Hand-over note: desktop Stirling engine for schools

I visited a supplier of physics teaching equipment. They want a small working Stirling engine that stands on the teacher's desk, runs on a spirit flame and drives a generator that lights an LED. Pupils of 14 and up will use it with a teacher present. They expect to sell about 5,000 a year. It sits in the middle of their price list, so cost matters, but it must look and feel like an instrument.

What they need:

- **Storage:** each engine lives in a case compartment 185 mm long, 105 mm wide and 100 mm high, with its burner in place.
- **Mass:** at most 650 g, because a teacher carries eight in one case.
- **Starting:** ready within a minute of lighting the flame, then started by one light flick of a finger. No tools, no external power.
- **Light:** at least 5 mA through a red LED once the engine turns at 1,000 rpm. They expect it to settle near 1,500 rpm. Pupils must be able to change the LED without soldering.
- **Running time:** one filling of ordinary school spirit lasts a 10-minute demonstration. The engine needs no attention during a 45-minute lesson.
- **Standing:** it must not creep across a smooth desk while running, and nobody should have to hold it.
- **Handling:** pupils will poke it. A finger pressing sideways with 20 N on any slender exposed moving part must not leave it bent.
- **Teaching:** the moving works must be open to view, not boxed in.

It is used indoors in dry rooms at 15 to 30 °C, and may stand unused for months. The burner comes with it and must lift out for filling.

Processes and suppliers are open.

**Design reasoning**

**What the brief turns into**

- Air pressure: I expect a swing of about 0.3 bar, still to be tested. On a 12 mm piston that is 0.03 N/mm² × 113 mm² = 3.4 N. Piston inertia brings the power link to about 4 N.
- Shaking: the displacer group weighs about 12.5 g. At 1,500 rpm it gives 0.0125 kg × 0.007 m × (157/s)² × 1.14 = 2.5 N along the base.
- Handling: 20 N at the middle of a link. This is far above any running load and sizes the links.

**1. Two cylinders side by side, only one heated**

With two working pistons, one would have to seal dry beside the flame. With both pistons in one bore, the displacer's rod must pass through the power piston and both linkages crowd one axis. I use a loose displacer in a heated front cylinder and a sealing piston in a cool rear one.

With the cylinders on opposite sides of the shaft, their air spaces would lie about 69 + 65 = 134 mm apart. A 3 mm pipe of that length holds 0.95 cm³ of idle air, against the 1.24 cm³ that the piston moves. Side by side, a short passage joins them and everything stands on a 165 x 95 mm base.

**2. Strokes and phase set by two cranks**

The displacer has a 7 mm throw and a 14 mm stroke, the piston 5.5 mm and 11 mm. Both work at 12 mm diameter, so the displacer moves 1.27 times the piston's volume. Its crank leads by 100 degrees. Set screws on shaft flats hold that angle. The displacer stops 1 mm short of the cold wall, and the piston 1 mm short of its liner's end.

**3. Keeping heat at the hot end**

- The hot tube is borosilicate glass with a 0.8 mm wall, so the displacer can be seen.
- The displacer is a drawn 304 can, 0.3 mm thick. It conducts 16 W/mK × 11 mm² / 25 mm = 0.007 W/K. Aluminium would carry about ten times as much.
- The cooler is aluminium with twelve fins. They give it about 0.011 m², against 0.0043 m² for a plain 30 x 46 mm cylinder.
- Two FKM O-rings, squeezed by 20%, keep the tube's wall off the metal. Air pushes the tube out with 0.03 × 177 mm² = 5.3 N. I estimate the grip at 50 N.

**4. Sealing without drag**

Rubbing seals would take too much of the small work per turn. The piston is graphite, bought matched to a glass liner, with 0.02 mm of play, and runs dry. The displacer rod has 0.03 mm of play in a brass bush. Behind it, a shoe on the clevis slides in a glass sleeve and takes the link's side thrust.

**5. One bolt for the air and the clamping**

A hollow M6 brass bolt passes through the power body and the post into the cooler. It pulls both bodies into saddles and carries the air between them. A separate pipe would need two more joints and its own seals.

**6. A flywheel for a light flick**

I estimate the first compression at 20 mJ. The steel wheel, 50 mm across, and the crank pulley have about 1.7 × 10⁻⁵ kg m² together, so the rim must move at 1.2 m/s. The same wheel in aluminium needs 2 m/s. A 70 mm aluminium wheel with the same rim and web section, about the most the case height allows, still stores only about 0.6 times as much at the same rim speed.

**7. A belt to reach the LED's voltage**

The bought generator gives 2 V per 1,000 rpm. Driven directly at 1,000 rpm it barely reaches the LED's 1.9 V. Belt pitch diameters of 24.4 and 12.8 mm raise the speed 1.9 times, to 3.8 V. Through 220 ohms in the LED and 60 in the winding, that gives (3.8 − 1.9) / 280 = 6.8 mA. The belt also slips under overload. The LED plugs into a socket.

**8. Links that survive fingers**

Both links are 1 mm strip. With 20 N at mid-span, the displacer link sees 245 Nmm on 0.4 mm³, or about 610 MPa; the power link about 430. Annealed stainless would stay bent, so they are hard 301.

**9. A burner under the tip**

An 8 ml bottle stands in a cup with a rim 4 mm high. The wick ends 4.5 mm under the glass, so the bottle can be lifted over the rim and slid out sideways.

**How each family is made at 5,000 a year**

- Base: 6061 plate, milled and drilled. Posts: 6061 flat bar, each milled to one constant section, then tumbled.
- Cooler, power body, pulleys, piston yoke and cup: turned 6061. Fin grooves stay under four widths deep.
- Flywheel: turned free-cutting steel, chromed with its fits masked.
- Shaft and displacer rod: turned 303, then ground.
- Bush, spacers, clevis, wick cap and hollow bolt: turned brass. Crank sleeves: oil-filled sintered bronze.
- Links: stamped, with webs wider than the strip is thick, then reamed. Strap: pressed 304, formed 0.4 mm lower than the generator so that its nuts clamp it.
- Displacer can: deep-drawn, then laser-welded to its turned plug.
- Bought: glass, piston set, F684ZZ bearings, generator, LED and socket, belt, O-rings, wick, feet, dowel pins, screws and nuts.

**Putting it together**

1. Screw the cup and lamp socket to the base. Fit the small pulley, strap the generator down, wire it and plug in the LED.
2. Weld the plug into the can. Press the rod into the clevis and pin its link.
3. Press the bush into the cooler and ream it in line. Cement the guide sleeve on a mandrel, then fit the tube seals.
4. Pass the rod through, screw on the displacer with high-temperature threadlocker, and push in the hot tube.
5. Pin the power link into its yoke, bond the yoke into the piston and the liner into the power body. Slide the piston in and lay the bolt's two O-rings into their recesses.
6. Bolt both bodies to their post on the bench, then screw the post to the base.
7. Build shaft, bearings and wheels into the bearing post. Tighten the set screws, then nip the clamp.
8. Put the oiled sleeves into the links, slide the crank stand between them and screw it down.
9. Fit the belt and crank screws, oil the pivots, rod and shoe, stick on the feet and place the burner.

**Check against the brief**

- Case: met, 165 x 95 x 89.5 mm in a compartment of 185 x 105 x 100 mm.
- 650 g: missed, at about 680 g. The steel flywheel costs about 32 g over aluminium. The 7.5 mm base weighs about 315 g; I kept that weight against creeping, but the base must come down to 6 mm, with shorter screws: 680 − 315 × 1.5 / 7.5 = 617 g.
- Creeping: to be tested. The feet need a friction coefficient of 2.5 / 6.7 = 0.37, or 2.5 / 6.1 = 0.41 at the lower weight.
- Ready in a minute, one flick: to be tested.
- 5 mA at 1,000 rpm: met by calculation, 6.8 mA.
- Settling near 1,500 rpm: to be tested.
- LED changed without solder: met, if the spare is the same type with its resistor built in.
- 10 minutes on a filling: to be tested.
- A lesson without attention: to be tested. I plan on oiling every two running hours.
- 20 N on slender moving parts: met by calculation for the links, 610 MPa at worst against a yield of about 965 MPa for full-hard 301. To be tested for the generator's 2 mm shaft: a finger on the outer end of its pulley gives 20 × 10.7 / 0.785 = 270 MPa.
- Works open to view: met for cranks, links, belt, the displacer's hot end and the piston's crank end, the only part of it that shows. The power body starts 47 mm from the shaft. On its 50 mm link, with 10 mm from pin to end, the piston's crank end goes no further than 50 + 5.5 − 10 = 45.5 mm, so its whole stroke is in view.
- 15 to 30 °C, long storage: to be tested.
- Burner lifts out: met, with 0.5 mm to spare between the cup's rim and the glass.
- Cost: not costed; the parts must be priced at 5,000 a year before release.

The lamp is open, its vented cap is loose and the flame has little headroom. Knocked over, it would spill burning spirit, so the bottle needs a threaded neck and a cap that screws onto it, together as tall as now, with a vent too fine to pour through; a tipping test has to prove it.

A poking finger can also get burnt. The hot glass, planned at 425 °C, needs a wire guard that leaves it in view and the burner free to come out; the cooler, at 80 °C, needs a hot-surface mark.

Weak spots I accept: the generator hides the LED from a low viewpoint in front. Only screws locate the cylinder post, so the links are lined up by hand.

One I don't accept: at worst, the displacer's added plays nearly use up its 0.7 mm gap in the glass. The tube's bore and straightness must still go into that sum, and the can must be made slimmer if it then touches.

The model that follows still has the old cap, bottle and base, and neither guard nor mark. I hold back its release until all three are changed, guard and mark are added, the displacer's gap is settled and the parts are priced.

design.py (build123d, millimetres) builds the pieces and their assembly, and ends with product, the parts list, where each made piece names the folder of its shop programs. Its other words: bodies: what moves as one, the first standing still; joins: how the copies of a body hold; joints: a tree, each at 0 in the pose drawn; loops: pins that close a linkage; couples: gears, screws, belts and cables; cables: drawn only; order: each copy with the way it comes from, and how far; show: about six seconds of the product at work; gas: the working gas of a hot-air engine; in_place: wound, tied or threaded where it sits; yearly: how many are made in a year; spec: the ratings, loads, sizes and flows of such a product. Part 1 of 2:

FILE: design.py
"""Desktop gamma Stirling engine with a belt-driven generator."""
from math import acos, asin, atan2, cos, degrees, radians, sin, sqrt, tan

from build123d import *


PITCH = {2: 0.4, 2.5: 0.45, 3: 0.5, 4: 0.7, 6: 1}  # ISO metric coarse
CLEAR = {2: 2.1, 3: 3.4, 4: 4.5}
SUNK_HEAD = 2.24  # ISO 10642: head diameter over thread diameter
RELIEF = {2.5: (1.9, 1), 6: (4.7, 2)}  # diameter and width behind a thread
POINT = 0.5 / tan(radians(59))  # length of a drill's point over its diameter
EDGE, FINE_EDGE, CORNER_R = 0.4, 0.2, 0.5

# Base and layout
BASE_L, BASE_W, BASE_T, BASE_R = 165, 95, 7.5, 1.5
SEAM_AT, SEAM_W, SEAM_DEPTH = 3, 0.4, 0.3  # the fine line round the edge, below the top
FOOT_D, FOOT_H, FOOT_PITCH = 20, 4, (128, 64)
SINK = 0.3  # screw heads lie this far under the base's face
DECK = FOOT_H + BASE_T
AXIS_H = 53  # shaft and both cylinders, above the base
AXIS_Z = DECK + AXIS_H
SHAFT_X, COOLER_Y, POWER_Y = -46, -16, 19
PORT_X = 23  # the hollow bolt that joins the cylinders

# Posts
POST_W, POST_T, POST_H = 20, 12, 65
WAIST_H, WAIST_DEPTH, WAIST_BLEND, WAIST_AT = 19, 4, 2, (16, 41)
SLIT_W, CLAMP_H, CLAMP_BORE, CLAMP_SINK = 1.2, 61, 6, 3.5
POST_SCREW_PITCH, POST_TAP = 11, 6
STAND_W, STAND_T, STAND_FOOT, STAND_NECK, STAND_NECK_H = 22, 14, 7.5, 14, 19
STAND_HIP, STAND_SHOULDER, STAND_REACH, STAND_H, STAND_HOLE = 31, 40, 23, 59, 7.2  # head and saddles

# Shaft and cranks
BEARING_D, BEARING_W, RING_D, FLANGE_D, FLANGE_T = 9, 4, 5.2, 10.3, 1  # flanged ball bearing F684ZZ
FLANGE_SEAT_D, FLANGE_SEAT = 10.5, 1.1  # leaves end float, so that the balls take no preload
SHAFT_D, SHAFT_FIT, SHAFT_FRONT, SHAFT_REAR = 4, 3.99, 13, 17  # ground all along, a slip fit in bearings and wheels
FLAT_AT, FLAT_L = 1.5, 4  # flats for the set screws
SPACER_D, SPACER_BORE, WHEEL_GAP = 5, 4.1, 1  # the spacers touch the inner rings only
PULLEY_D, PULLEY_T, PULLEY_ROOT, PULLEY_GROOVE_AT, PULLEY_SET = 25, 7.5, 22.6, 1.8, 2.35
FLY_D, FLY_T, FLY_EDGE, FLY_RECESS_D, FLY_RECESS = 50, 5, 0.6, 42, 3
FLY_HOLES, FLY_HOLE_D, FLY_HOLE_R = 5, 6.5, 16
HUB_D, HUB_END, FLY_SET = 16, 10.5, 8
DISPLACER_THROW = 7
POWER_THROW, CRANK_TAP = 5.5, 5
DISPLACER_A, PHASE = 297, 100  # anticlockwise from the front; the displacer leads by the phase
POWER_A = DISPLACER_A - PHASE
FLAT_A = POWER_A - 180
SLEEVE_D, SLEEVE_L, SLEEVE_FLANGE_D, SLEEVE_FLANGE = 3.16, 1.2, 5, 0.9

# Links. The four pivots, the displacer rod and the clevis get a drop of light machine oil every two running hours; the piston runs dry
LINK_T, EYE_D, CRANK_HOLE, WRIST_HOLE = 1, 6.5, 3.2, 2.55  # hard strip bears 20 N from the side
DISPLACER_LINK_L, LINK_WAIST, LINK_HOLE_PITCH = 49, 4.2, 5.8
LINK_HOLES = (2.4, 1.8, 1.8, 1.8, 1.8, 1.8, 2.4)
POWER_LINK_L, POWER_LINK_W, SMALL_EYE_D, LINK_BLEND = 50, 3.5, 5.2, 4
FORK_D, FORK_NOSE, FORK_SLOT, SLOT_END = 6, 3, 1.5, 3.5  # clevis and yoke, measured from the pin
CLEVIS_END, YOKE_END = 7.5, 6
SHOE_D, SHOE_L, SHOE_FLAT = 11.92, 3, 3.5  # the clevis's crosshead shoe; air passes its flat
PIN_D, PIN_L, PIN_HOLE = 2.5, 6, 2.48  # ISO 2338 dowel, pressed flush into the fork and free in the link

# Finned bodies
FIN_T, FIN_GAP, FIN_ROOT = 1, 1.5, 22.5
FIN_PITCH = FIN_T + FIN_GAP
COOLER_X, COOLER_D, COOLER_L, COOLER_FINS, COOLER_COLLAR = 1.5, 30, 46, 6, 2
CRANK_END_D, NOSE_D, NOSE_END_D = 25, 24, 18  # the cooler's bevelled ends
POWER_X, POWER_D, POWER_L, POWER_FINS, POWER_COLLAR, POWER_COLLAR_D = 1, 32, 43, 5, 1, 25
CONE_D, POWER_TIP_D = 29, 6  # the cone steps in from the band
POWER_BAND = POWER_COLLAR + POWER_FINS * FIN_PITCH
STAND_X = POWER_X + POWER_BAND + STAND_T / 2
COOLER_GROOVES = [z + i * FIN_PITCH for z in (COOLER_COLLAR + FIN_T, COOLER_L - COOLER_COLLAR - COOLER_FINS * FIN_PITCH) for i in range(COOLER_FINS)]
POWER_GROOVES = [POWER_COLLAR + FIN_T + i * FIN_PITCH for i in range(POWER_FINS)]
GLASS_D, HOT_BORE, HOT_L, BORE_D, GUARD_L, LINER_L = 15, 13.4, 37.5, 12, 20, 22
BOND_D, LINER_SEAT = 15.3, 17.5  # seats for high-temperature silicone cement
WEB_FROM, WEB_TO, COLD_BORE, HOT_SEAT_D, HOT_SEAT = 17, 23, 13, 15.2, 15  # inside the cooler
SEAL_RING, SEAL_CORD, GLAND_D, GLAND_W, GLANDS = 14.5, 1.5, 17.4, 2.2, (34, 42)  # for O-rings 14.5 x 1.5
PORT_THREAD, PORT_TAP, PORT_DRILL, PASSAGE_D, SPOT_D, SPOT_AT = 6, 9.5, 11, 3, 14, 13
BOLT_HOLE, BOLT_D, BOLT_L, BOLT_LEAD, BOLT_AF, BOLT_HEAD = 7, 6.95, 41, 2, 11, 6
BOLT_SHANK = SPOT_AT + POWER_D / 2
BOLT_BORE, BOLT_CROSS, BOLT_WAIST_D, BOLT_WAIST_L = 2.5, 2, 5.5, 5
BOLT_RING, BOLT_CORD = 7, 1  # O-rings 7 x 1: one under the head, one round the shank where it leaves the power body
HEAD_GLAND_D, HEAD_GLAND, SHANK_GLAND_D, SHANK_GLAND = 9.5, 0.75, 8.5, 2

# Displacer and piston
BUSH_HOLE, BUSH_D, BUSH_BORE, BUSH_HEAD_D, BUSH_HEAD = 6, 6.03, 3, 7, 6  # its bore is reamed again in line, once pressed in
BUSH_L = WEB_TO - WEB_FROM
ROD_D, ROD_L, ROD_THREAD, ROD_TIP = 2.97, 32, 2.5, 4.5
ROD_END_D, ROD_END, CLEVIS_HOLE, CLEVIS_DEPTH = 2.52, 3.5, 2.5, 4.5  # pressed into the clevis up to its shoulder
DISPLACER_D, DISPLACER_L, DISPLACER_R = 12, 25, 1.5
CAN_T = 0.3
PLUG_D, PLUG_SEAT, PLUG_CUP_D, PLUG_CUP, PLUG_BOSS_D, PLUG_L = 11.38, 4, 9.6, 7, 5, 18
PLUG_RECESS_D, PLUG_RECESS, PLUG_SPIGOT, PLUG_TAP = 8, 6, 4, 5.2
PISTON_D, PISTON_L = 11.98, 18
PISTON_BORE, PISTON_PIN, YOKE_SEAT_D, YOKE_SEAT = 8, 10, 6.1, 2  # the pin stays inside the liner all through the stroke

# Generator
GEN_X, GEN_Y, GEN_A = -15, -31.5, -12
GEN_D, GEN_L, GEN_SHAFT_D, GEN_SHAFT_L, GEN_BOSS_D, TERMINAL_R = 24.4, 12.3, 2, 11.5, 6.2, 9  # 300-size can motor
GEN_H = GEN_D / 2
GEN_Z = DECK + GEN_H
BELT_D, GROOVE_W = 1.8, 2
BELT_Y = -(POST_T / 2 + WHEEL_GAP + PULLEY_T - PULLEY_GROOVE_AT)
SMALL_D, SMALL_T, SMALL_ROOT, SMALL_HUB_D, SMALL_END, SMALL_SET = 14, 4, 11, 10, 5.7, 3.7
STRAP_Y, STRAP_W, STRAP_T, STRAP_SPAN, STRAP_HOLES, STRAP_R = -24, 17, 0.8, 67, 55, 2
STRAP_SLOT, RIB_R, RIB_H = 8.5, 4, 1
STRAP_PINCH = 0.4  # the strap is formed so much lower than the can, which its nuts then clamp to the base
ARCH_R, ARCH_H = GEN_D / 2, GEN_H - STRAP_PINCH
LAMP_Y, SOCKET_D, SOCKET_H, SOCKET_EAR, EAR_T, LUG_PITCH, LUG_H, LEG_PITCH = 16, 9, 5, 9, 1.8, 4, 2.5, 2.54  # LED and socket

# Burner
BURNER_X = 61.5
CUP_D, CUP_H, CUP_BORE, CUP_FLOOR, CUP_SINK = 39, 7.5, 35, 3.5, 0.1
BOTTLE_D, BOTTLE_H, BOTTLE_WALL, BOTTLE_HEEL, SHOULDER_H, SHOULDER_R = 29, 27, 1.5, 2.5, 20, 7
NECK_D, NECK_BORE, LIP_D, LIP_H = 14, 11.5, 15.5, 3.5
CAP_D, CAP_RIM, CAP_H, CAP_TOP_D, CAP_SPIGOT_D, CAP_SPIGOT, CAP_BORE = 16, 1.5, 4.5, 7.5, 11, 5, 5.8
WICK_D, WICK_TUFT_D, WICK_OUT = 6, 8.5, 6

CUT = Mode.SUBTRACT
UP = (Align.CENTER, Align.CENTER, Align.MIN)
FRONT, REAR, RIGHT, LEFT, BELOW = Rot(90, 0, 0), Rot(-90, 0, 0), Rot(0, 90, 0), Rot(0, -90, 0), Rot(180, 0, 0)  # where +z then points

POST_SCREWS = [(SHAFT_X + s * POST_SCREW_PITCH / 2, 0) for s in (-1, 1)] + [(STAND_X, POWER_Y + s * POST_SCREW_PITCH / 2) for s in (-1, 1)]
BASE_SCREWS = [*POST_SCREWS, (GEN_X, LAMP_Y + SOCKET_EAR)]
STRAP_SCREWS = [(GEN_X + s * STRAP_HOLES / 2, STRAP_Y) for s in (-1, 1)]
SHAFT_FLATS = (POST_T / 2 + WHEEL_GAP + PULLEY_SET, -(POST_T / 2 + WHEEL_GAP + FLY_SET))


def polar(r, angle):
    return r * cos(radians(angle)), r * sin(radians(angle))


def boss(d, z0, z1, mode=Mode.ADD):
    with Locations((0, 0, z0)):
        Cylinder(d / 2, z1 - z0, align=UP, mode=mode)


def bore(d, z0, z1):
    boss(d, z0, z1, CUT)


def taper(d0, d1, z0, z1):
    with Locations((0, 0, z0)):
        Cone(d0 / 2, d1 / 2, z1 - z0, align=UP)


def groove(root, outer, z, width):
    with BuildSketch(Plane.XZ) as section, Locations((root / 2, z)):
        Rectangle(outer - root, width, align=Align.MIN)
    revolve(section.sketch, Axis.Z, mode=CUT)


def drilled(d, depth):
    """A blind hole, down from each current location, with the drill's point."""
    bore(d, -depth, 0)
    with Locations((0, 0, -depth - POINT * d)):
        Cone(0, d / 2, POINT * d, align=UP, mode=CUT)


def tapped(size, depth):
    bore(size, -depth, 0)
    drilled(size - PITCH[size], depth + 2 * PITCH[size])


def rims(part, d, *levels):
    """The circular edges of diameter d at these heights."""
    return [e for e in part.edges().filter_by(GeomType.CIRCLE)
            if abs(2 * e.radius - d) < 1e-4 and any(abs(e.arc_center.Z - z) < 1e-4 for z in levels)]


def belt_groove(root, outer, z):
    with BuildSketch(Plane.XZ) as section, Locations((root / 2 + outer / 4, z)):
        SlotOverall(outer / 2, GROOVE_W)
    revolve(section.sketch, Axis.Z, mode=CUT)


# ---------------------------------------------------------------- frame

def make_base():
    with BuildPart() as p:
        with BuildSketch():
            RectangleRounded(BASE_L, BASE_W, BASE_R)
        extrude(amount=BASE_T)
        chamfer(p.edges().filter_by(Plane.XY), EDGE)
        for size, places in ((3, BASE_SCREWS), (4, STRAP_SCREWS)):
            with Locations(*[Pos(x, y) * BELOW for x, y in places]):
                CounterSinkHole(CLEAR[size] / 2, SUNK_HEAD * size / 2 + SINK, counter_sink_angle=90)
        with Locations((BURNER_X, COOLER_Y)):
            Hole(3 / 2)
        with BuildSketch(Plane.XY.offset(BASE_T - SEAM_AT)):
            Rectangle(BASE_L, BASE_W)
            RectangleRounded(BASE_L - 2 * SEAM_DEPTH, BASE_W - 2 * SEAM_DEPTH, BASE_R - SEAM_DEPTH, mode=CUT)
        extrude(amount=SEAM_W / 2, both=True, mode=CUT)
    return p.part


def bearing_post_section():
    r = WAIST_H ** 2 / (8 * WAIST_DEPTH) + WAIST_DEPTH / 2
    with BuildSketch() as section:
        Rectangle(POST_W, POST_H, align=(Align.CENTER, Align.MIN))
        with Locations(*[(s * (POST_W / 2 - WAIST_DEPTH + r), h) for s in (-1, 1) for h in WAIST_AT]):
            Circle(r, mode=CUT)
        fillet(section.vertices().filter_by_position(Axis.Y, 1, POST_H - 1), WAIST_BLEND)
        fillet([*section.vertices().group_by(Axis.Y)[0], *section.vertices().group_by(Axis.Y)[-1]], CORNER_R)
    return section.sketch


def make_bearing_post():
    """Lies on its back: y is its height. The flanges locate the bearings; the clamp screw only takes up their play, at 0.1 to 0.15 Nm."""
    with BuildPart() as p:
        extrude(bearing_post_section(), POST_T / 2, both=True)
        chamfer(p.edges().filter_by(Plane.XY), EDGE)
        with Locations((0, AXIS_H)):
            Hole(BEARING_D / 2)
            Box(SLIT_W, POST_H, POST_T, align=(Align.CENTER, Align.MIN, Align.CENTER), mode=CUT)
            for side in (Rot(), BELOW):
                with Locations(side):
                    bore(FLANGE_SEAT_D, POST_T / 2 - FLANGE_SEAT, POST_T / 2)
        with Locations(Pos(-POST_W / 2, CLAMP_H) * LEFT):
            bore(CLAMP_BORE, -CLAMP_SINK, 0)
            bore(CLEAR[3], -POST_W / 2, 0)
            bore(3, -POST_W, 0)
        with Locations(*[Pos(s * POST_SCREW_PITCH / 2, 0) * FRONT for s in (-1, 1)]):
            tapped(3, POST_TAP)
    return p.part


def cylinder_post_section():
    w, neck = STAND_W / 2, STAND_NECK / 2
    with BuildSketch() as section:
        with BuildLine():
            Polyline((-w, STAND_FOOT), (-w, 0), (w, 0), (w, STAND_FOOT))
            ThreePointArc((w, STAND_FOOT), (neck, STAND_NECK_H), (w, STAND_HIP))
            Polyline((w, STAND_HIP), (w, STAND_SHOULDER), (0, STAND_SHOULDER), (0, STAND_H), (-STAND_REACH, STAND_H), (-STAND_REACH, STAND_SHOULDER))
            ThreePointArc((-STAND_REACH, STAND_SHOULDER), (-neck, STAND_NECK_H), (-w, STAND_FOOT))
        make_face()
        for x, d in ((0, POWER_D), (COOLER_Y - POWER_Y, COOLER_D)):
            with Locations((x, AXIS_H)):
                Circle(d / 2, mode=CUT)
        fillet(section.vertices(), CORNER_R)
    return section.sketch


def make_cylinder_post():
    """Lies on its side: y is its height, z runs along the cylinders."""
    with BuildPart() as p:
        extrude(cylinder_post_section(), STAND_T / 2, both=True)
        chamfer(p.edges().filter_by(Plane.XY), EDGE)
        with Locations(Pos(0, AXIS_H, PORT_X - STAND_X) * RIGHT):
            Hole(STAND_HOLE / 2)
        with Locations(*[Pos(s * POST_SCREW_PITCH / 2, 0) * FRONT for s in (-1, 1)]):
            tapped(3, POST_TAP)
    return p.part


# ---------------------------------------------------------------- cylinders

def make_cooler():
    """The guard sleeve is the clevis's guide: it is cemented in on a mandrel that sits in the guide bush."""
    with BuildPart() as p:
        taper(CRANK_END_D, COOLER_D, 0, COOLER_COLLAR)
        boss(COOLER_D, COOLER_COLLAR, COOLER_L - COOLER_COLLAR)
        taper(NOSE_D, NOSE_END_D, COOLER_L - COOLER_COLLAR, COOLER_L)
        for z in COOLER_GROOVES:
            groove(FIN_ROOT, COOLER_D, z, FIN_GAP)
        bore(BOND_D, 0, WEB_FROM)
        bore(BUSH_HOLE, 0, COOLER_L)
        bore(COLD_BORE, WEB_TO, COOLER_L)
        bore(HOT_SEAT_D, COOLER_L - HOT_SEAT, COOLER_L)
        chamfer(rims(p, HOT_SEAT_D, COOLER_L) + rims(p, BOND_D, 0), EDGE)
        for z in GLANDS:
            bore(GLAND_D, z - GLAND_W / 2, z + GLAND_W / 2)
        with Locations(Pos(0, COOLER_D / 2, PORT_X - COOLER_X) * REAR):
            bore(PORT_THREAD, -PORT_TAP, 0)
            bore(PORT_THREAD - PITCH[PORT_THREAD], -PORT_DRILL, 0)
    return p.part


def make_power_body():
    """Both O-rings are laid into open recesses, so neither is pushed over an edge or the air passage."""
    port = PORT_X - POWER_X
    with BuildPart() as p:
        boss(POWER_COLLAR_D, 0, POWER_COLLAR)
        boss(POWER_D, POWER_COLLAR, POWER_BAND + STAND_T)
        taper(CONE_D, POWER_TIP_D, POWER_BAND + STAND_T, POWER_L)
        for z in POWER_GROOVES:
            groove(FIN_ROOT, POWER_D, z, FIN_GAP)
        bore(BOND_D, 0, LINER_SEAT)
        chamfer(rims(p, BOND_D, 0) + rims(p, POWER_COLLAR_D, 0), EDGE)
        bore(PASSAGE_D, 0, port)
        with Locations(Pos(0, 0, port) * REAR):
            Hole(BOLT_HOLE / 2)
            bore(SPOT_D, SPOT_AT, POWER_D)
            bore(HEAD_GLAND_D, SPOT_AT - HEAD_GLAND, SPOT_AT)
            bore(SHANK_GLAND_D, -POWER_D / 2, SHANK_GLAND - POWER_D / 2)
    return p.part


def make_hollow_bolt():
    """Clamps both bodies to the post, at 1.5 Nm, and carries the air between them. Its thread clears the shank's O-ring, which the cone then opens."""
    shoulder = BOLT_SHANK + BOLT_LEAD
    root, width = RELIEF[PORT_THREAD]
    with BuildPart() as p:
        with BuildSketch():
            RegularPolygon(BOLT_AF / 2, 6, major_radius=False)
        extrude(amount=-BOLT_HEAD)
        boss(BOLT_D, 0, BOLT_SHANK)
        taper(BOLT_D, PORT_THREAD, BOLT_SHANK, shoulder)
        boss(PORT_THREAD, shoulder, BOLT_L)
        chamfer(rims(p, PORT_THREAD, BOLT_L), EDGE)
        groove(root, BOLT_D, shoulder, width)
        groove(BOLT_WAIST_D, BOLT_D, SPOT_AT - BOLT_WAIST_L / 2, BOLT_WAIST_L)
        with Locations((0, 0, BOLT_L)):
            drilled(BOLT_BORE, BOLT_L - SPOT_AT + BOLT_CROSS / 4)
        with Locations(Pos(0, 0, SPOT_AT) * RIGHT):
            Hole(BOLT_CROSS / 2)
    return p.part


def make_guide_bush():
    with BuildPart() as p:
        boss(BUSH_HEAD_D, -BUSH_HEAD, 0)
        boss(BUSH_D, 0, BUSH_L)
        chamfer(rims(p, BUSH_D, BUSH_L), EDGE)
        Hole(BUSH_BORE / 2)
    return p.part


def can_form(wall):
    """The outside of the displacer can, or with its wall the inside."""
    end = DISPLACER_L - wall
    with BuildPart() as p:
        boss(DISPLACER_D - 2 * wall, 0, end)
        fillet(rims(p, DISPLACER_D - 2 * wall, end), DISPLACER_R - wall)
    return p.part


def make_displacer_can():
    """Thin drawn stainless, which leads little heat from the hot end to the cold."""
    with BuildPart() as p:
        add(can_form(0))
        add(can_form(CAN_T), mode=CUT)
    return p.part


def make_displacer_plug():
    """Laser-welded all round, flush in the can's cold end, in a centring jig; its thread is blind, so the can is sealed.
    The recess passes over the guide bush, and the reamed bore centres it on the rod, whose shoulder it is screwed tight against."""
    with BuildPart() as p:
        boss(PLUG_D, 0, PLUG_SEAT)
        chamfer(rims(p, PLUG_D, PLUG_SEAT), EDGE)
        boss(PLUG_CUP_D, PLUG_SEAT, PLUG_CUP)
        boss(PLUG_BOSS_D, PLUG_CUP, PLUG_L)
        bore(PLUG_RECESS_D, 0, PLUG_RECESS)
        bore(BUSH_BORE, 0, PLUG_RECESS + PLUG_SPIGOT)
        with Locations(Pos(0, 0, PLUG_RECESS + PLUG_SPIGOT) * BELOW):
            tapped(ROD_THREAD, PLUG_TAP)
    return p.part


def make_displacer_rod():
    root, width = RELIEF[ROD_THREAD]
    with BuildPart() as p:
        boss(ROD_END_D, -ROD_END, 0)
        boss(ROD_D, 0, ROD_L)
        boss(ROD_THREAD, ROD_L, ROD_L + ROD_TIP)
        chamfer(rims(p, ROD_END_D, -ROD_END) + rims(p, ROD_THREAD, ROD_L + ROD_TIP), EDGE)
        groove(root, ROD_D, ROD_L, width)
    return p.part


def fork(end):
    """The slotted head of clevis and yoke, with its pin along y."""
    with BuildPart() as p:
        boss(FORK_D, -FORK_NOSE, end)
        chamfer(rims(p, FORK_D, -FORK_NOSE, end), EDGE)
        with Locations((0, 0, -FORK_NOSE)):
            Box(FORK_D, FORK_SLOT, FORK_NOSE + SLOT_END, align=UP, mode=CUT)
        with Locations(REAR):
            Hole(PIN_HOLE / 2)
    return p.part

def make_clevis():
    """Its shoe slides in the glass, takes the link's side thrust and steadies the rod behind the bush."""
    with BuildPart() as p:
        add(fork(CLEVIS_END))
        boss(SHOE_D, CLEVIS_END - SHOE_L, CLEVIS_END)
        chamfer(rims(p, SHOE_D, CLEVIS_END - SHOE_L, CLEVIS_END), FINE_EDGE)
        with Locations((0, SHOE_FLAT, 0)):
            Box(SHOE_D, SHOE_D, CLEVIS_END, align=(Align.CENTER, Align.MIN, Align.MIN), mode=CUT)
        with Locations((0, 0, CLEVIS_END)):
            drilled(CLEVIS_HOLE, CLEVIS_DEPTH)
    return p.part


def make_piston_yoke():
    return fork(YOKE_END)


# ---------------------------------------------------------------- shaft and links

def make_shaft():
    with BuildPart() as p:
        boss(SHAFT_FIT, -SHAFT_REAR, SHAFT_FRONT)
        chamfer(rims(p, SHAFT_FIT, -SHAFT_REAR, SHAFT_FRONT), FINE_EDGE)
        with Locations(*[(FLAT_AT, 0, z) for z in SHAFT_FLATS]):
            Box(SHAFT_D, SHAFT_D, FLAT_L, align=(Align.MIN, Align.CENTER, Align.CENTER), mode=CUT)
    return p.part


def spacer(length):
    with BuildPart() as p:
        boss(SPACER_D, 0, length)
        Hole(SPACER_BORE / 2)
    return p.part


def make_pulley_spacer():
    return spacer(WHEEL_GAP)


def make_flywheel_spacer():
    """A second one lies between the two bearings."""
    return spacer(WHEEL_GAP + FLY_RECESS)


def make_crank_pulley():
    with BuildPart() as p:
        boss(PULLEY_D, 0, PULLEY_T)
        Hole(SHAFT_D / 2)
        chamfer(rims(p, PULLEY_D, 0, PULLEY_T) + rims(p, SHAFT_D, PULLEY_T), FINE_EDGE)
        belt_groove(PULLEY_ROOT, PULLEY_D, PULLEY_T - PULLEY_GROOVE_AT)
        with Locations(polar(DISPLACER_THROW, DISPLACER_A - FLAT_A) + (PULLEY_T,)):
            tapped(2, CRANK_TAP)
        with Locations(Pos(0, 0, PULLEY_SET) * RIGHT):
            bore(3, 0, PULLEY_D)
    return p.part


def make_flywheel():
    """Steel, so that a light flick carries it over the first compression."""
    with BuildPart() as p:
        boss(FLY_D, 0, FLY_T)
        boss(HUB_D, FLY_T, HUB_END)
        bore(FLY_RECESS_D, 0, FLY_RECESS)
        chamfer(rims(p, FLY_D, 0, FLY_T) + rims(p, FLY_RECESS_D, 0), FLY_EDGE)
        chamfer(rims(p, HUB_D, HUB_END), FINE_EDGE)
        Hole(SHAFT_D / 2)
        with PolarLocations(FLY_HOLE_R, FLY_HOLES):
            Hole(FLY_HOLE_D / 2)
        with Locations((-POWER_THROW, 0, HUB_END)):
            tapped(2, CRANK_TAP)
        with Locations(Pos(0, 0, FLY_SET) * RIGHT):
            bore(3, 0, HUB_D)
    return p.part


def make_crank_sleeve():
    """Longer than the link is thick, so the screw clamps the sleeve and the link runs free."""
    with BuildPart() as p:
        boss(SLEEVE_FLANGE_D, 0, SLEEVE_FLANGE)
        boss(SLEEVE_D, SLEEVE_FLANGE, SLEEVE_FLANGE + SLEEVE_L)
        Hole(CLEAR[2] / 2)
    return p.part


LINK_HOLE_X = [DISPLACER_LINK_L / 2 + (i - (len(LINK_HOLES) - 1) / 2) * LINK_HOLE_PITCH for i in range(len(LINK_HOLES))]


def link(outline, length, holes=()):
    with BuildPart() as p:
        extrude(outline, LINK_T)
        for x, d in ((0, CRANK_HOLE), (length, WRIST_HOLE), *holes):
            with Locations((x, 0)):
                Hole(d / 2)
    return p.part


def displacer_link_outline():
    half, eye, waist = DISPLACER_LINK_L / 2, EYE_D / 2, LINK_WAIST / 2
    x, y = polar(eye, 90 - 2 * degrees(atan2(eye - waist, half)))  # where the hollow flank leaves the eye
    with BuildSketch() as outline:
        with BuildLine():
            for s in (-1, 1):
                ThreePointArc((x, s * y), (half, s * waist), (2 * half - x, s * y))
                ThreePointArc((half + s * (half - x), y), (half + s * (half + eye), 0), (half + s * (half - x), -y))
        make_face()
    return outline.sketch


def power_link_outline():
    with BuildSketch() as outline:
        Circle(EYE_D / 2)
        Rectangle(POWER_LINK_L, POWER_LINK_W, align=(Align.MIN, Align.CENTER))
        with Locations((POWER_LINK_L, 0)):
            Circle(SMALL_EYE_D / 2)
        fillet(outline.vertices().filter_by(lambda v: abs(abs(v.Y) - POWER_LINK_W / 2) < 1e-4), LINK_BLEND)
    return outline.sketch


def make_displacer_link():
    return link(displacer_link_outline(), DISPLACER_LINK_L, zip(LINK_HOLE_X, LINK_HOLES))


def make_power_link():
    return link(power_link_outline(), POWER_LINK_L)


# ---------------------------------------------------------------- generator and burner

def make_small_pulley():
    with BuildPart() as p:
        boss(SMALL_D, -SMALL_T / 2, SMALL_T / 2)
        boss(SMALL_HUB_D, 0, SMALL_END)
        belt_groove(SMALL_ROOT, SMALL_D, 0)
        Hole(GEN_SHAFT_D / 2)
        with Locations(Pos(0, 0, SMALL_SET) * RIGHT):
            bore(2, 0, SMALL_HUB_D)
    return p.part


def strap_form(wall, span=STRAP_SPAN, width=STRAP_W):
    """All that lies under the strap's underside, or with its wall under its top: feet, arch, and the rib along the arch."""
    r = ARCH_R + wall
    with BuildPart() as p:
        with BuildSketch(Plane.XZ):
            with BuildLine():
                Polyline((0, -STRAP_T), (span / 2, -STRAP_T), (span / 2, wall))
                FilletPolyline((span / 2, wall), (r, wall), (r, ARCH_H), radius=STRAP_R + STRAP_T - wall)
                CenterArc((0, ARCH_H), r, 0, 90)
                mirror(about=Plane.YZ)
            make_face()
        extrude(amount=width / 2, both=True)
        with BuildSketch(Plane.XY.offset(ARCH_H)) as bead:
            SlotCenterToCenter(2 * (ARCH_R + RIB_H - RIB_R), 2 * (RIB_R + wall))
        extrude(amount=-ARCH_H)
        revolve(split(bead.sketch, Plane.YZ, mode=Mode.PRIVATE), Axis((0, 0, ARCH_H), (0, -1, 0)), 180)
    return p.part


def make_strap():
    with BuildPart() as p:
        with BuildSketch():
            SlotOverall(STRAP_SPAN, STRAP_W)
            with GridLocations(STRAP_HOLES, 0, 2, 1):
                SlotOverall(STRAP_SLOT, CLEAR[4], mode=CUT)
        extrude(amount=2 * GEN_D)
        add(strap_form(STRAP_T), mode=Mode.INTERSECT)
        add(strap_form(0), mode=CUT)
    return p.part


def make_cup():
    with BuildPart() as p:
        boss(CUP_D, 0, CUP_H)
        bore(CUP_BORE, CUP_FLOOR, CUP_H)
        chamfer(rims(p, CUP_D, 0, CUP_H) + rims(p, CUP_BORE, CUP_H), EDGE)
        with Locations((0, 0, CUP_FLOOR)):
            CounterSinkHole(CLEAR[3] / 2, SUNK_HEAD * 3 / 2 + CUP_SINK, counter_sink_angle=90)
    return p.part


def make_wick_cap():
    """Its spigot is loose in the neck, which vents the bottle."""
    with BuildPart() as p:
        boss(CAP_SPIGOT_D, -CAP_SPIGOT, 0)
        boss(CAP_D, 0, CAP_RIM)
        taper(CAP_D, CAP_TOP_D, CAP_RIM, CAP_H)
        chamfer(rims(p, CAP_SPIGOT_D, -CAP_SPIGOT), EDGE)
        Hole(CAP_BORE / 2)
    return p.part


# ---------------------------------------------------------------- bought parts

def make_tube(d, inside, length):
    with BuildPart() as p:
        boss(d, 0, length)
        Hole(inside / 2)
    return p.part


def make_bearing_outer_ring():
    with BuildPart() as p:
        boss(BEARING_D, 0, BEARING_W)
        boss(FLANGE_D, BEARING_W - FLANGE_T, BEARING_W)
        Hole(RING_D / 2 + 0.05)
    return p.part


def make_piston():
    """Graphite, sold lapped to its glass liner."""
    floor = PISTON_PIN + YOKE_END
    with BuildPart() as p:
        boss(PISTON_D, 0, PISTON_L)
        chamfer(rims(p, PISTON_D, 0, PISTON_L), FINE_EDGE)
        bore(PISTON_BORE, 0, floor - YOKE_SEAT)
        bore(YOKE_SEAT_D, 0, floor)
    return p.part


def make_hot_tube():
    with BuildPart() as p:
        for d, mode in ((GLASS_D, Mode.ADD), (HOT_BORE, CUT)):
            with BuildSketch(Plane.XZ) as half:
                SlotCenterToCenter(2 * HOT_L - GLASS_D, d, rotation=90)
                Rectangle(d, HOT_L, align=Align.MIN, mode=Mode.INTERSECT)
            revolve(half.sketch, Axis.Z, mode=mode)
    return p.part


def make_o_ring(inside, cord):
    with BuildPart() as p:
        Torus((inside + cord) / 2, cord / 2)
    return p.part


def hex_socket(af, z, depth):
    with BuildSketch(Plane.XY.offset(z)) as key:
        RegularPolygon(af / 2, 6, major_radius=False)
    extrude(key.sketch, -depth, mode=CUT)


def make_sunk_screw(d, length):
    head = SUNK_HEAD * d / 2
    with BuildPart() as p:
        boss(d, -length, 0)
        with Locations((0, 0, d / 2 - head)):
            Cone(d / 2, head, head - d / 2, align=UP)
        hex_socket(d / 2 + 0.5, 0, 0.4 * d)
    return p.part


def make_clamp_screw():
    with BuildPart() as p:
        boss(3, -12, 0)
        boss(5.5, 0, 3)
        hex_socket(2.5, 3, 1.6)
    return p.part


def make_set_screw(d, length, key):
    with BuildPart() as p:
        boss(d, -length, 0)
        chamfer(rims(p, d, -length), d / 8)
        hex_socket(key, 0, d / 2)
    return p.part


def make_crank_screw():
    with BuildPart() as p:
        boss(2, -6, 0)
        boss(4, 0, 1.6)
        fillet(rims(p, 4, 1.6), 0.9)
        with Locations((0, 0, 0.7)):
            for angle in (0, 90):
                Box(2.2, 0.5, 1, rotation=(0, 0, angle), align=UP, mode=CUT)
    return p.part


def make_dome_nut():
    with BuildPart() as p:
        boss(8.2, 0, 3.2)
        chamfer(rims(p, 8.2, 0, 3.2), 0.5)
        with BuildSketch():
            RegularPolygon(3.5, 6, major_radius=False, rotation=30)
        extrude(amount=3.2, mode=Mode.INTERSECT)
        boss(6.6, 3.2, 8)
        fillet(rims(p, 6.6, 8), 3.2)
        bore(4, 0, 4.8)
    return p.part


def make_nut(d, af, height):
    with BuildPart() as p:
        with BuildSketch():
            RegularPolygon(af / 2, 6, major_radius=False)
            Circle(d / 2, mode=CUT)
        extrude(amount=height)
    return p.part


def make_wrist_pin():
    with BuildPart() as p:
        boss(PIN_D, 0, PIN_L)
        chamfer(p.edges().filter_by(GeomType.CIRCLE), FINE_EDGE)
    return p.part


def make_foot():
    with BuildPart() as p:
        boss(FOOT_D, -FOOT_H, 0)
        fillet(rims(p, FOOT_D, -FOOT_H), 1.5)
    return p.part


def make_generator():
    """The end cap lies at z = 0 and the shaft leaves toward -z."""
    with BuildPart() as p:
        boss(GEN_D, -GEN_L, 0.4)
        fillet(rims(p, GEN_D, -GEN_L), 0.8)
        bore(GEN_D - 1.2, 0, 0.4)
        boss(GEN_BOSS_D, -GEN_L - 1.5, 1)
        fillet(rims(p, GEN_BOSS_D, 1), 0.6)
        bore(GEN_SHAFT_D + 0.04, -GEN_L - 1.5, -1)
        with BuildSketch():  # vents and brush windows
            with PolarLocations(6.5, 2, start_angle=117):
                Circle(0.8)
            for angle in (-20, 160):
                SlotArc(Edge.make_circle(4.2, start_angle=angle + 4, end_angle=angle + 44), 1)
        extrude(amount=-2, mode=CUT)
        with BuildSketch(), PolarLocations(TERMINAL_R, 2):  # insulators
            RectangleRounded(3, 6, 1.2)
        extrude(amount=0.4)
        with PolarLocations(TERMINAL_R, 2):  # solder lugs
            Box(0.5, 2, 2, align=UP)
    return p.part


def make_generator_shaft():
    with BuildPart() as p:
        boss(GEN_SHAFT_D, -GEN_L - GEN_SHAFT_L, -1.1)
    return p.part


def make_belt():
    """Round the crank pulley at the origin and the small pulley."""
    big, small = (PULLEY_ROOT + BELT_D) / 2, (SMALL_ROOT + BELT_D) / 2
    far = Vector(GEN_X - SHAFT_X, GEN_Z - AXIS_Z)
    way, wrap = degrees(atan2(far.Y, far.X)), degrees(acos((big - small) / far.length))
    with BuildPart() as p:
        with BuildLine() as path:
            a = CenterArc((0, 0), big, way + wrap, 360 - 2 * wrap)
            b = CenterArc(far, small, way - wrap, 2 * wrap)
            Line(a @ 1, b @ 0)
            Line(b @ 1, a @ 0)
        with BuildSketch(Plane(a @ 0, z_dir=a % 0)):
            Circle(BELT_D / 2)
        sweep(path=path.wire())
    return p.part


def make_lamp_socket():
    with BuildPart() as p:
        with BuildSketch(), Locations((0, SOCKET_EAR / 2)):
            SlotCenterToCenter(SOCKET_EAR, SOCKET_D, rotation=90)
        extrude(amount=EAR_T)
        boss(SOCKET_D, 0, SOCKET_H)
        with Locations((0, SOCKET_EAR)):
            Hole(CLEAR[3] / 2)
        with Locations(*[(s * LEG_PITCH / 2, 0, SOCKET_H - 4) for s in (-1, 1)]):
            Box(0.8, 0.46, 4, align=UP, mode=CUT)  # a sprung contact grips each of the LED's legs
        with Locations(*[(s * LUG_PITCH / 2, -SOCKET_D / 2, LUG_H) for s in (-1, 1)]):
            Box(0.5, 4, 1.5)
    return p.part


def make_led():
    with BuildPart() as p:
        boss(5.8, 0, 1)
        boss(5, 1, 8.6)
        fillet(rims(p, 5, 8.6), 2.4)
        with Locations(*[(s * LEG_PITCH / 2, 0, -4) for s in (-1, 1)]):
            Box(0.5, 0.5, 4, align=UP)
    return p.part


def make_bottle():
    with BuildPart() as p:
        boss(NECK_D, SHOULDER_H, BOTTLE_H)
        boss(LIP_D, BOTTLE_H - LIP_H, BOTTLE_H)
        fillet(rims(p, LIP_D, BOTTLE_H - LIP_H, BOTTLE_H), 0.7)
        for wall, mode in ((0, Mode.ADD), (BOTTLE_WALL, CUT)):
            with BuildSketch(Plane.XZ) as half, Locations((0, wall)):
                Rectangle(BOTTLE_D / 2 - wall, SHOULDER_H - 2 * wall, align=Align.MIN)
                heel, shoulder = half.vertices().group_by(Axis.X)[-1].sort_by(Axis.Y)
                fillet(shoulder, SHOULDER_R - wall)
                fillet(heel, BOTTLE_HEEL - wall)
            revolve(half.sketch, Axis.Z, mode=mode)
        bore(NECK_BORE, SHOULDER_H / 2, BOTTLE_H)
    return p.part


def make_wick():
    """From the top of the cap down, curled up in the bottle."""
    with BuildPart() as p:
        with BuildLine() as path:
            leg = Line((0, 0), (0, -10.2))
            for radius, angle, straight in ((6, -60, 2.5), (5.5, 225, 6)):
                arc = JernArc(leg @ 1, leg % 1, radius, angle)
                leg = Line(arc @ 1, arc @ 1 + (arc % 1) * straight)
        with BuildSketch():
            Circle(WICK_D / 2)
        sweep(path=FRONT * path.wire())
        Cone(WICK_D / 2, WICK_TUFT_D / 2, WICK_OUT, align=UP)
        fillet(rims(p, WICK_TUFT_D, WICK_OUT), 1)
    return p.part


# ---------------------------------------------------------------- assembly

def slider_crank(throw, angle, length, y):
    """The crank pin, the wrist pin and the place of the link between them."""
    x, z = polar(throw, angle)
    pin, wrist = (SHAFT_X + x, y, AXIS_Z + z), (SHAFT_X + x + sqrt(length ** 2 - z ** 2), y, AXIS_Z)
    return pin, wrist, Pos(pin) * FRONT * Rot(0, 0, -degrees(asin(z / length))) * Pos(0, 0, -LINK_T / 2)


def up(z):
    return Pos(0, 0, z)


DISPLACER_PIN, DISPLACER_WRIST, displacer_link_at = slider_crank(DISPLACER_THROW, DISPLACER_A, DISPLACER_LINK_L, COOLER_Y)
POWER_PIN, POWER_WRIST, power_link_at = slider_crank(POWER_THROW, POWER_A, POWER_LINK_L, POWER_Y)

if __name__ == "__main__":
    post_at = Pos(SHAFT_X, 0, DECK) * FRONT
    shaft_at = Pos(SHAFT_X, 0, AXIS_Z) * FRONT * Rot(0, 0, FLAT_A)
    pulley_at = shaft_at * up(POST_T / 2 + WHEEL_GAP)
    flywheel_at = shaft_at * BELOW * up(POST_T / 2 + WHEEL_GAP)
    bearings_at = [shaft_at * side * up(POST_T / 2 - BEARING_W) for side in (Rot(), BELOW)]
    sleeves_at = [Pos(pin) * side * up(-SLEEVE_FLANGE - SLEEVE_L / 2) for pin, side in ((DISPLACER_PIN, FRONT), (POWER_PIN, REAR))]
    cooler_at, power_at = Pos(COOLER_X, COOLER_Y, AXIS_Z) * RIGHT, Pos(POWER_X, POWER_Y, AXIS_Z) * RIGHT
    bolt_at = Pos(PORT_X, POWER_Y + SPOT_AT, AXIS_Z) * FRONT
    clevis_at, yoke_at = Pos(DISPLACER_WRIST) * RIGHT, Pos(POWER_WRIST) * RIGHT
    plug_at = clevis_at * up(CLEVIS_END + ROD_L - PLUG_SPIGOT - PLUG_RECESS)
    generator_at = Pos(GEN_X, GEN_Y, GEN_Z) * FRONT * Rot(0, 0, GEN_A)
    small_at = Pos(GEN_X, BELT_Y, GEN_Z) * REAR
    lamp_at, cup_at = Pos(GEN_X, LAMP_Y, DECK), Pos(BURNER_X, COOLER_Y, DECK)
    cap_at = cup_at * up(CUP_FLOOR + BOTTLE_H)
    assembly = Compound(children=[
        up(FOOT_H) * make_base(),  # Base-1
        *[up(FOOT_H) * at * make_foot() for at in GridLocations(*FOOT_PITCH, 2, 2)],  # Foot
        post_at * make_bearing_post(),  # Bearing post-1
        Pos(STAND_X, POWER_Y, DECK) * Plane.YZ.location * make_cylinder_post(),  # Cylinder post-1
        *[Pos(x, y, FOOT_H + SINK) * BELOW * make_sunk_screw(3, 12) for x, y in BASE_SCREWS],  # Base screw
        post_at * Pos(CLAMP_SINK - POST_W / 2, CLAMP_H) * LEFT * make_clamp_screw(),  # Clamp screw-1
        *[at * make_bearing_outer_ring() for at in bearings_at],  # Bearing outer ring
        *[at * make_tube(RING_D, SHAFT_D, BEARING_W) for at in bearings_at],  # Bearing inner ring
        shaft_at * make_shaft(),  # Shaft-1
        pulley_at * up(-WHEEL_GAP) * make_pulley_spacer(),  # Pulley spacer-1
        *[at * make_flywheel_spacer() for at in (flywheel_at * up(-WHEEL_GAP), shaft_at * up(BEARING_W - POST_T / 2))],  # Flywheel spacer
        pulley_at * make_crank_pulley(),  # Crank pulley-1
        flywheel_at * make_flywheel(),  # Flywheel-1
        *[shaft_at * Pos(FLAT_AT + 6, 0, z) * RIGHT * make_set_screw(3, 6, 1.5) for z in SHAFT_FLATS],  # Set screw
        *[at * make_crank_sleeve() for at in sleeves_at],  # Crank sleeve
        *[at * up(SLEEVE_FLANGE + SLEEVE_L) * make_crank_screw() for at in sleeves_at],  # Crank screw
        displacer_link_at * make_displacer_link(),  # Displacer link-1
        power_link_at * make_power_link(),  # Power link-1
        *[at * REAR * up(-PIN_L / 2) * make_wrist_pin() for at in (clevis_at, yoke_at)],  # Wrist pin
        cooler_at * make_cooler(),  # Cooler-1
        cooler_at * up(WEB_TO) * BELOW * make_guide_bush(),  # Guide bush-1
        cooler_at * up(WEB_FROM - GUARD_L) * make_tube(GLASS_D, BORE_D, GUARD_L),  # Guard sleeve-1
        cooler_at * up(COOLER_L - HOT_SEAT) * make_hot_tube(),  # Hot tube-1
        *[cooler_at * up(z) * make_o_ring(SEAL_RING, SEAL_CORD) for z in GLANDS],  # Tube seal
        clevis_at * make_clevis(),  # Clevis-1
        clevis_at * up(CLEVIS_END) * make_displacer_rod(),  # Displacer rod-1
        plug_at * make_displacer_plug(),  # Displacer plug-1
        plug_at * make_displacer_can(),  # Displacer can-1
        power_at * make_power_body(),  # Power body-1
        power_at * up(LINER_SEAT - LINER_L) * make_tube(GLASS_D, BORE_D, LINER_L),  # Liner-1

        yoke_at * make_piston_yoke(),  # Piston yoke-1
        yoke_at * up(-PISTON_PIN) * make_piston(),  # Piston-1
        bolt_at * make_hollow_bolt(),  # Hollow bolt-1
        *[bolt_at * up(z) * make_o_ring(BOLT_RING, BOLT_CORD) for z in (HEAD_GLAND / 2, BOLT_SHANK - SHANK_GLAND + BOLT_CORD / 2)],  # Bolt seal
        generator_at * make_generator(),  # Generator-1
        generator_at * make_generator_shaft(),  # Generator shaft-1
        small_at * make_small_pulley(),  # Small pulley-1
        small_at * Pos(GEN_SHAFT_D / 2 + 3, 0, SMALL_SET) * RIGHT * make_set_screw(2, 3, 0.9),  # Pulley screw-1
        Pos(SHAFT_X, BELT_Y, AXIS_Z) * FRONT * make_belt(),  # Belt-1
        Pos(GEN_X, STRAP_Y, DECK) * make_strap(),  # Strap-1
        *[Pos(x, y, FOOT_H + SINK) * BELOW * make_sunk_screw(4, 12) for x, y in STRAP_SCREWS],  # Strap screw
        *[Pos(x, y, DECK + STRAP_T) * make_dome_nut() for x, y in STRAP_SCREWS],  # Dome nut
        lamp_at * make_lamp_socket(),  # Lamp socket-1
        lamp_at * Pos(0, SOCKET_EAR, EAR_T) * make_nut(3, 5.5, 2.4),  # Socket nut-1
        lamp_at * up(SOCKET_H) * make_led(),  # LED-1
        cup_at * make_cup(),  # Cup-1
        cup_at * up(CUP_FLOOR - CUP_SINK) * make_sunk_screw(3, 10),  # Cup screw-1
        cup_at * up(CUP_FLOOR) * make_bottle(),  # Bottle-1
        cap_at * make_wick_cap(),  # Wick cap-1
        cap_at * up(CAP_H) * make_wick(),  # Wick-1
    ])

X, Y, Z, NEG_X, NEG_Y, NEG_Z = [1, 0, 0], [0, 1, 0], [0, 0, 1], [-1, 0, 0], [0, -1, 0], [0, 0, -1]
ALUMINIUM, BRASS = "aluminium 6061-T6", "brass C360"
STAINLESS, BAR_STEEL, HARD_STRIP = "stainless steel 304", "stainless steel 303", "stainless spring steel 301"
GENERATOR = "DC generator, 300-size can motor with a 2 x 11.5 shaft, 12 V winding: 2 V per 1000 rpm, 60 ohm, 0.1 W"
BEARING = "flanged ball bearing F684ZZ, 4 x 9 x 4, radial play 0.008 to 0.013, oiled"
PISTON_SET = "matched graphite piston and borosilicate glass cylinder 15 x 12 x 22"
SET_WAY = [cos(radians(FLAT_A)), 0, sin(radians(FLAT_A))]


def made(name, material, finish, **more):
    return {name: {"folder": name.lower().replace(" ", "_"), "material": material, "finish": finish, **more}}


def glass(name):
    return {"bought": name, "finish": "clear", "material": "glass"}


def thread(male, d, start, end):
    return {"male": male, "d": d, "pitch": PITCH[d], "from": start, "to": end}


def put(way, travel, *copies):
    return {"put": list(copies), "from": way, "travel": travel}


def group(name, first, *steps):
    return {"group": name, "steps": [{"put": [first]}, *steps]}


def lead(side):
    """From a generator lug, under the strap beside the can, to the lamp socket; the left one is plus and goes to the socket's marked lug"""
    x, z = polar(side * TERMINAL_R, GEN_A)
    gap = GEN_X + side * (GEN_D / 2 - 2)
    return {"d": 0.8, "finish": "light grey plastic", "through": [
        ["frame", [GEN_X + x, GEN_Y - 1.6, GEN_Z + z], NEG_Z],
        ["frame", [gap, GEN_Y - 0.5, DECK + 1.2], Y],
        ["frame", [gap, BELT_Y, DECK + 1.2], Y],
        ["frame", [GEN_X + side * LUG_PITCH / 2, LAMP_Y - SOCKET_D / 2 - 2, DECK + LUG_H], Y]]}


product = {
    "name": "Stirling engine generator model",
    "yearly": 5000,
    "pieces": {
        **made("Base", ALUMINIUM, "aluminium"),
        **made("Bearing post", ALUMINIUM, "aluminium"),
        **made("Cylinder post", ALUMINIUM, "aluminium"),
        **made("Cooler", ALUMINIUM, "aluminium", threads=[thread(False, PORT_THREAD, [0, COOLER_D / 2, PORT_X - COOLER_X], [0, COOLER_D / 2 - PORT_TAP, PORT_X - COOLER_X])]),
        **made("Power body", ALUMINIUM, "aluminium"),
        **made("Hollow bolt", BRASS, "brass", threads=[thread(True, PORT_THREAD, [0, 0, BOLT_SHANK + BOLT_LEAD], [0, 0, BOLT_L])]),
        **made("Guide bush", BRASS, "brass"),
        **made("Displacer can", STAINLESS, "stainless steel"),
        **made("Displacer plug", STAINLESS, "stainless steel", threads=[thread(False, ROD_THREAD, [0, 0, PLUG_RECESS + PLUG_SPIGOT], [0, 0, PLUG_RECESS + PLUG_SPIGOT + PLUG_TAP])]),
        **made("Displacer rod", BAR_STEEL, "stainless steel", threads=[thread(True, ROD_THREAD, [0, 0, ROD_L], [0, 0, ROD_L + ROD_TIP])]),
        **made("Clevis", BRASS, "brass"),
        **made("Piston yoke", ALUMINIUM, "aluminium"),
        **made("Shaft", BAR_STEEL, "stainless steel"),
        **made("Pulley spacer", BRASS, "brass"),
        **made("Flywheel spacer", BRASS, "brass"),
        **made("Crank pulley", ALUMINIUM, "aluminium"),
        **made("Flywheel", "free-cutting steel 11SMnPb30", "chrome"),
        **made("Crank sleeve", "sintered bronze", "bronze"),  # from oil-filled bar
        **made("Displacer link", HARD_STRIP, "stainless steel"),
        **made("Power link", HARD_STRIP, "stainless steel"),
        **made("Small pulley", ALUMINIUM, "aluminium"),
        **made("Strap", STAINLESS, "stainless steel", flexible=True),
        **made("Cup", ALUMINIUM, "aluminium"),
        **made("Wick cap", BRASS, "brass"),
        "Hot tube": glass("borosilicate test tube 15 x 0.8 x 37.5, outside within 0.1, fire-polished rim"),
        "Liner": glass(PISTON_SET),
        "Piston": {"bought": PISTON_SET, "material": "graphite", "finish": "black", "grams": 2.4},
        "Guard sleeve": glass("precision-bore glass tube 15 x 12 x 20"),
        "Bottle": glass("glass spirit lamp bottle, 8 ml"),
        "Wick": {"bought": "braided cotton wick 6 mm", "material": "cotton", "finish": "#e6d5c8 fabric"},
        "Tube seal": {"bought": "ORING 14.5x1.5 FKM", "material": "rubber FKM"},
        "Bolt seal": {"bought": "ORING 7x1 FKM", "material": "rubber FKM"},
        "Belt": {"bought": "round drive belt 46.2 x 1.8", "material": "rubber NBR", "finish": "black rubber"},
        "Bearing outer ring": {"bought": BEARING, "material": "bearing steel 100Cr6", "finish": "steel"},
        "Bearing inner ring": {"bought": BEARING, "material": "bearing steel 100Cr6", "finish": "steel"},
        "Generator": {"bought": GENERATOR, "finish": "zinc steel", "grams": 21},
        "Generator shaft": {"bought": GENERATOR, "finish": "steel"},
        "Lamp socket": {"bought": "two-pin LED socket, 2.54 pitch, with a mounting ear and two solder lugs, plus marked", "material": "PA6", "finish": "black plastic"},
        "LED": {"bought": "LED 5 mm, red, 5 V 14 mA type with its 220 ohm resistor built in", "finish": "red"},
        "Foot": {"bought": "FOOT 20x4", "finish": "black rubber"},
        "Base screw": {"bought": "ISO10642 M3x12"},
        "Cup screw": {"bought": "ISO10642 M3x10"},
        "Strap screw": {"bought": "ISO10642 M4x12"},
        "Dome nut": {"bought": "DIN1587 M4", "finish": "chrome"},
        "Socket nut": {"bought": "ISO4032 M3"},
        "Clamp screw": {"bought": "ISO4762 M3x12"},
        "Set screw": {"bought": "ISO4026 M3x6"},
        "Pulley screw": {"bought": "ISO4026 M2x3"},
        "Crank screw": {"bought": "ISO7045 M2x6", "finish": "nickel"},
        "Wrist pin": {"bought": "ISO2338 2.5x6"},
    },
    "bodies": {
        "frame": ["Base-1"],
        "crank": ["Shaft-1", "Bearing inner ring-1", "Bearing inner ring-2", "Pulley spacer-1", "Flywheel spacer-1", "Flywheel spacer-2",
                  "Crank pulley-1", "Flywheel-1", "Set screw-1", "Set screw-2", "Crank sleeve-1", "Crank sleeve-2", "Crank screw-1", "Crank screw-2"],
        "displacer link": ["Displacer link-1"],
        "displacer": ["Clevis-1", "Wrist pin-1", "Displacer rod-1", "Displacer plug-1", "Displacer can-1"],
        "power link": ["Power link-1"],
        "piston": ["Piston-1", "Piston yoke-1", "Wrist pin-2"],
        "rotor": ["Generator shaft-1", "Small pulley-1", "Pulley screw-1"],
    },
    "joins": [
        *[[f"Foot-{i}", "Base-1", "glue"] for i in (1, 2, 3, 4)],
        *[[f"Bearing outer ring-{i}", "Bearing post-1", "clamp"] for i in (1, 2)],
        ["Bottle-1", "Cup-1", "rests"], ["Wick cap-1", "Bottle-1", "rests"],
        ["Guide bush-1", "Cooler-1", "press"], ["Displacer rod-1", "Clevis-1", "press"],
        ["Wrist pin-1", "Clevis-1", "press"], ["Wrist pin-2", "Piston yoke-1", "press"],
        # The O-rings are squeezed by a fifth and grip the tube with about 50 N, against 5 N of air pressure
        *[["Hot tube-1", f"Tube seal-{i}", "press"] for i in (1, 2)],
        ["LED-1", "Lamp socket-1", "press"], ["Wick-1", "Wick cap-1", "press"],  # tight in sprung contacts, and in the cap's bore
        ["Displacer plug-1", "Displacer can-1", "weld"],
        # Silicone cement for the glass, 200 C epoxy for the yoke
        ["Guard sleeve-1", "Cooler-1", "glue"], ["Liner-1", "Power body-1", "glue"], ["Piston yoke-1", "Piston-1", "glue"],
        # Removable 180 C threadlocker on what turns or shakes; it also seals the hollow bolt's thread
        ["Hollow bolt-1", "Cooler-1", "glue"], ["Clamp screw-1", "Bearing post-1", "glue"], ["Socket nut-1", "Base screw-5", "glue"],
        *[[f"Dome nut-{i}", f"Strap screw-{i}", "glue"] for i in (1, 2)],
        ["Crank screw-1", "Crank pulley-1", "glue"], ["Crank screw-2", "Flywheel-1", "glue"],
        ["Set screw-1", "Crank pulley-1", "glue"], ["Set screw-2", "Flywheel-1", "glue"], ["Pulley screw-1", "Small pulley-1", "glue"],
        # Removable 230 C threadlocker with activator; the drop goes into the plug's blind thread, clear of the bush
        ["Displacer rod-1", "Displacer plug-1", "glue"],
    ],
    "joints": [
        {"name": "fly", "type": "hinge", "on": "frame", "moves": "crank", "at": [SHAFT_X, 0, AXIS_Z], "axis": NEG_Y},
        {"name": "displacer pin", "type": "hinge", "on": "crank", "moves": "displacer link", "at": DISPLACER_PIN, "axis": NEG_Y},
        {"name": "power pin", "type": "hinge", "on": "crank", "moves": "power link", "at": POWER_PIN, "axis": NEG_Y},
        {"name": "displacer stroke", "type": "slide", "on": "frame", "moves": "displacer", "at": [COOLER_X + WEB_TO, COOLER_Y, AXIS_Z], "axis": X},
        {"name": "power stroke", "type": "slide", "on": "frame", "moves": "piston", "at": [POWER_X, POWER_Y, AXIS_Z], "axis": X},
        {"name": "generator", "type": "hinge", "on": "frame", "moves": "rotor", "at": [GEN_X, GEN_Y + GEN_L, GEN_Z], "axis": NEG_Y},
    ],
    "loops": [
        {"between": ["displacer link", "displacer"], "at": DISPLACER_WRIST, "axis": NEG_Y},
        {"between": ["power link", "piston"], "at": POWER_WRIST, "axis": NEG_Y},
    ],
    "couples": [{"follows": "generator", "drive": "fly", "between": ["Small pulley-1", "Crank pulley-1"], "belt": "Belt-1"}],
    "cables": [lead(-1), lead(1)],
    "gas": {"crank": "fly", "turns": 1, "seed": [PORT_X, 0, AXIS_Z],
            "box": [[POWER_X, COOLER_Y - 10, AXIS_Z - 10], [COOLER_X + COOLER_L - HOT_SEAT + HOT_L + 2, POWER_Y + 10, AXIS_Z + 10]],
            "hot_from": [COOLER_X + COOLER_L, COOLER_Y, AXIS_Z], "hot_way": X},
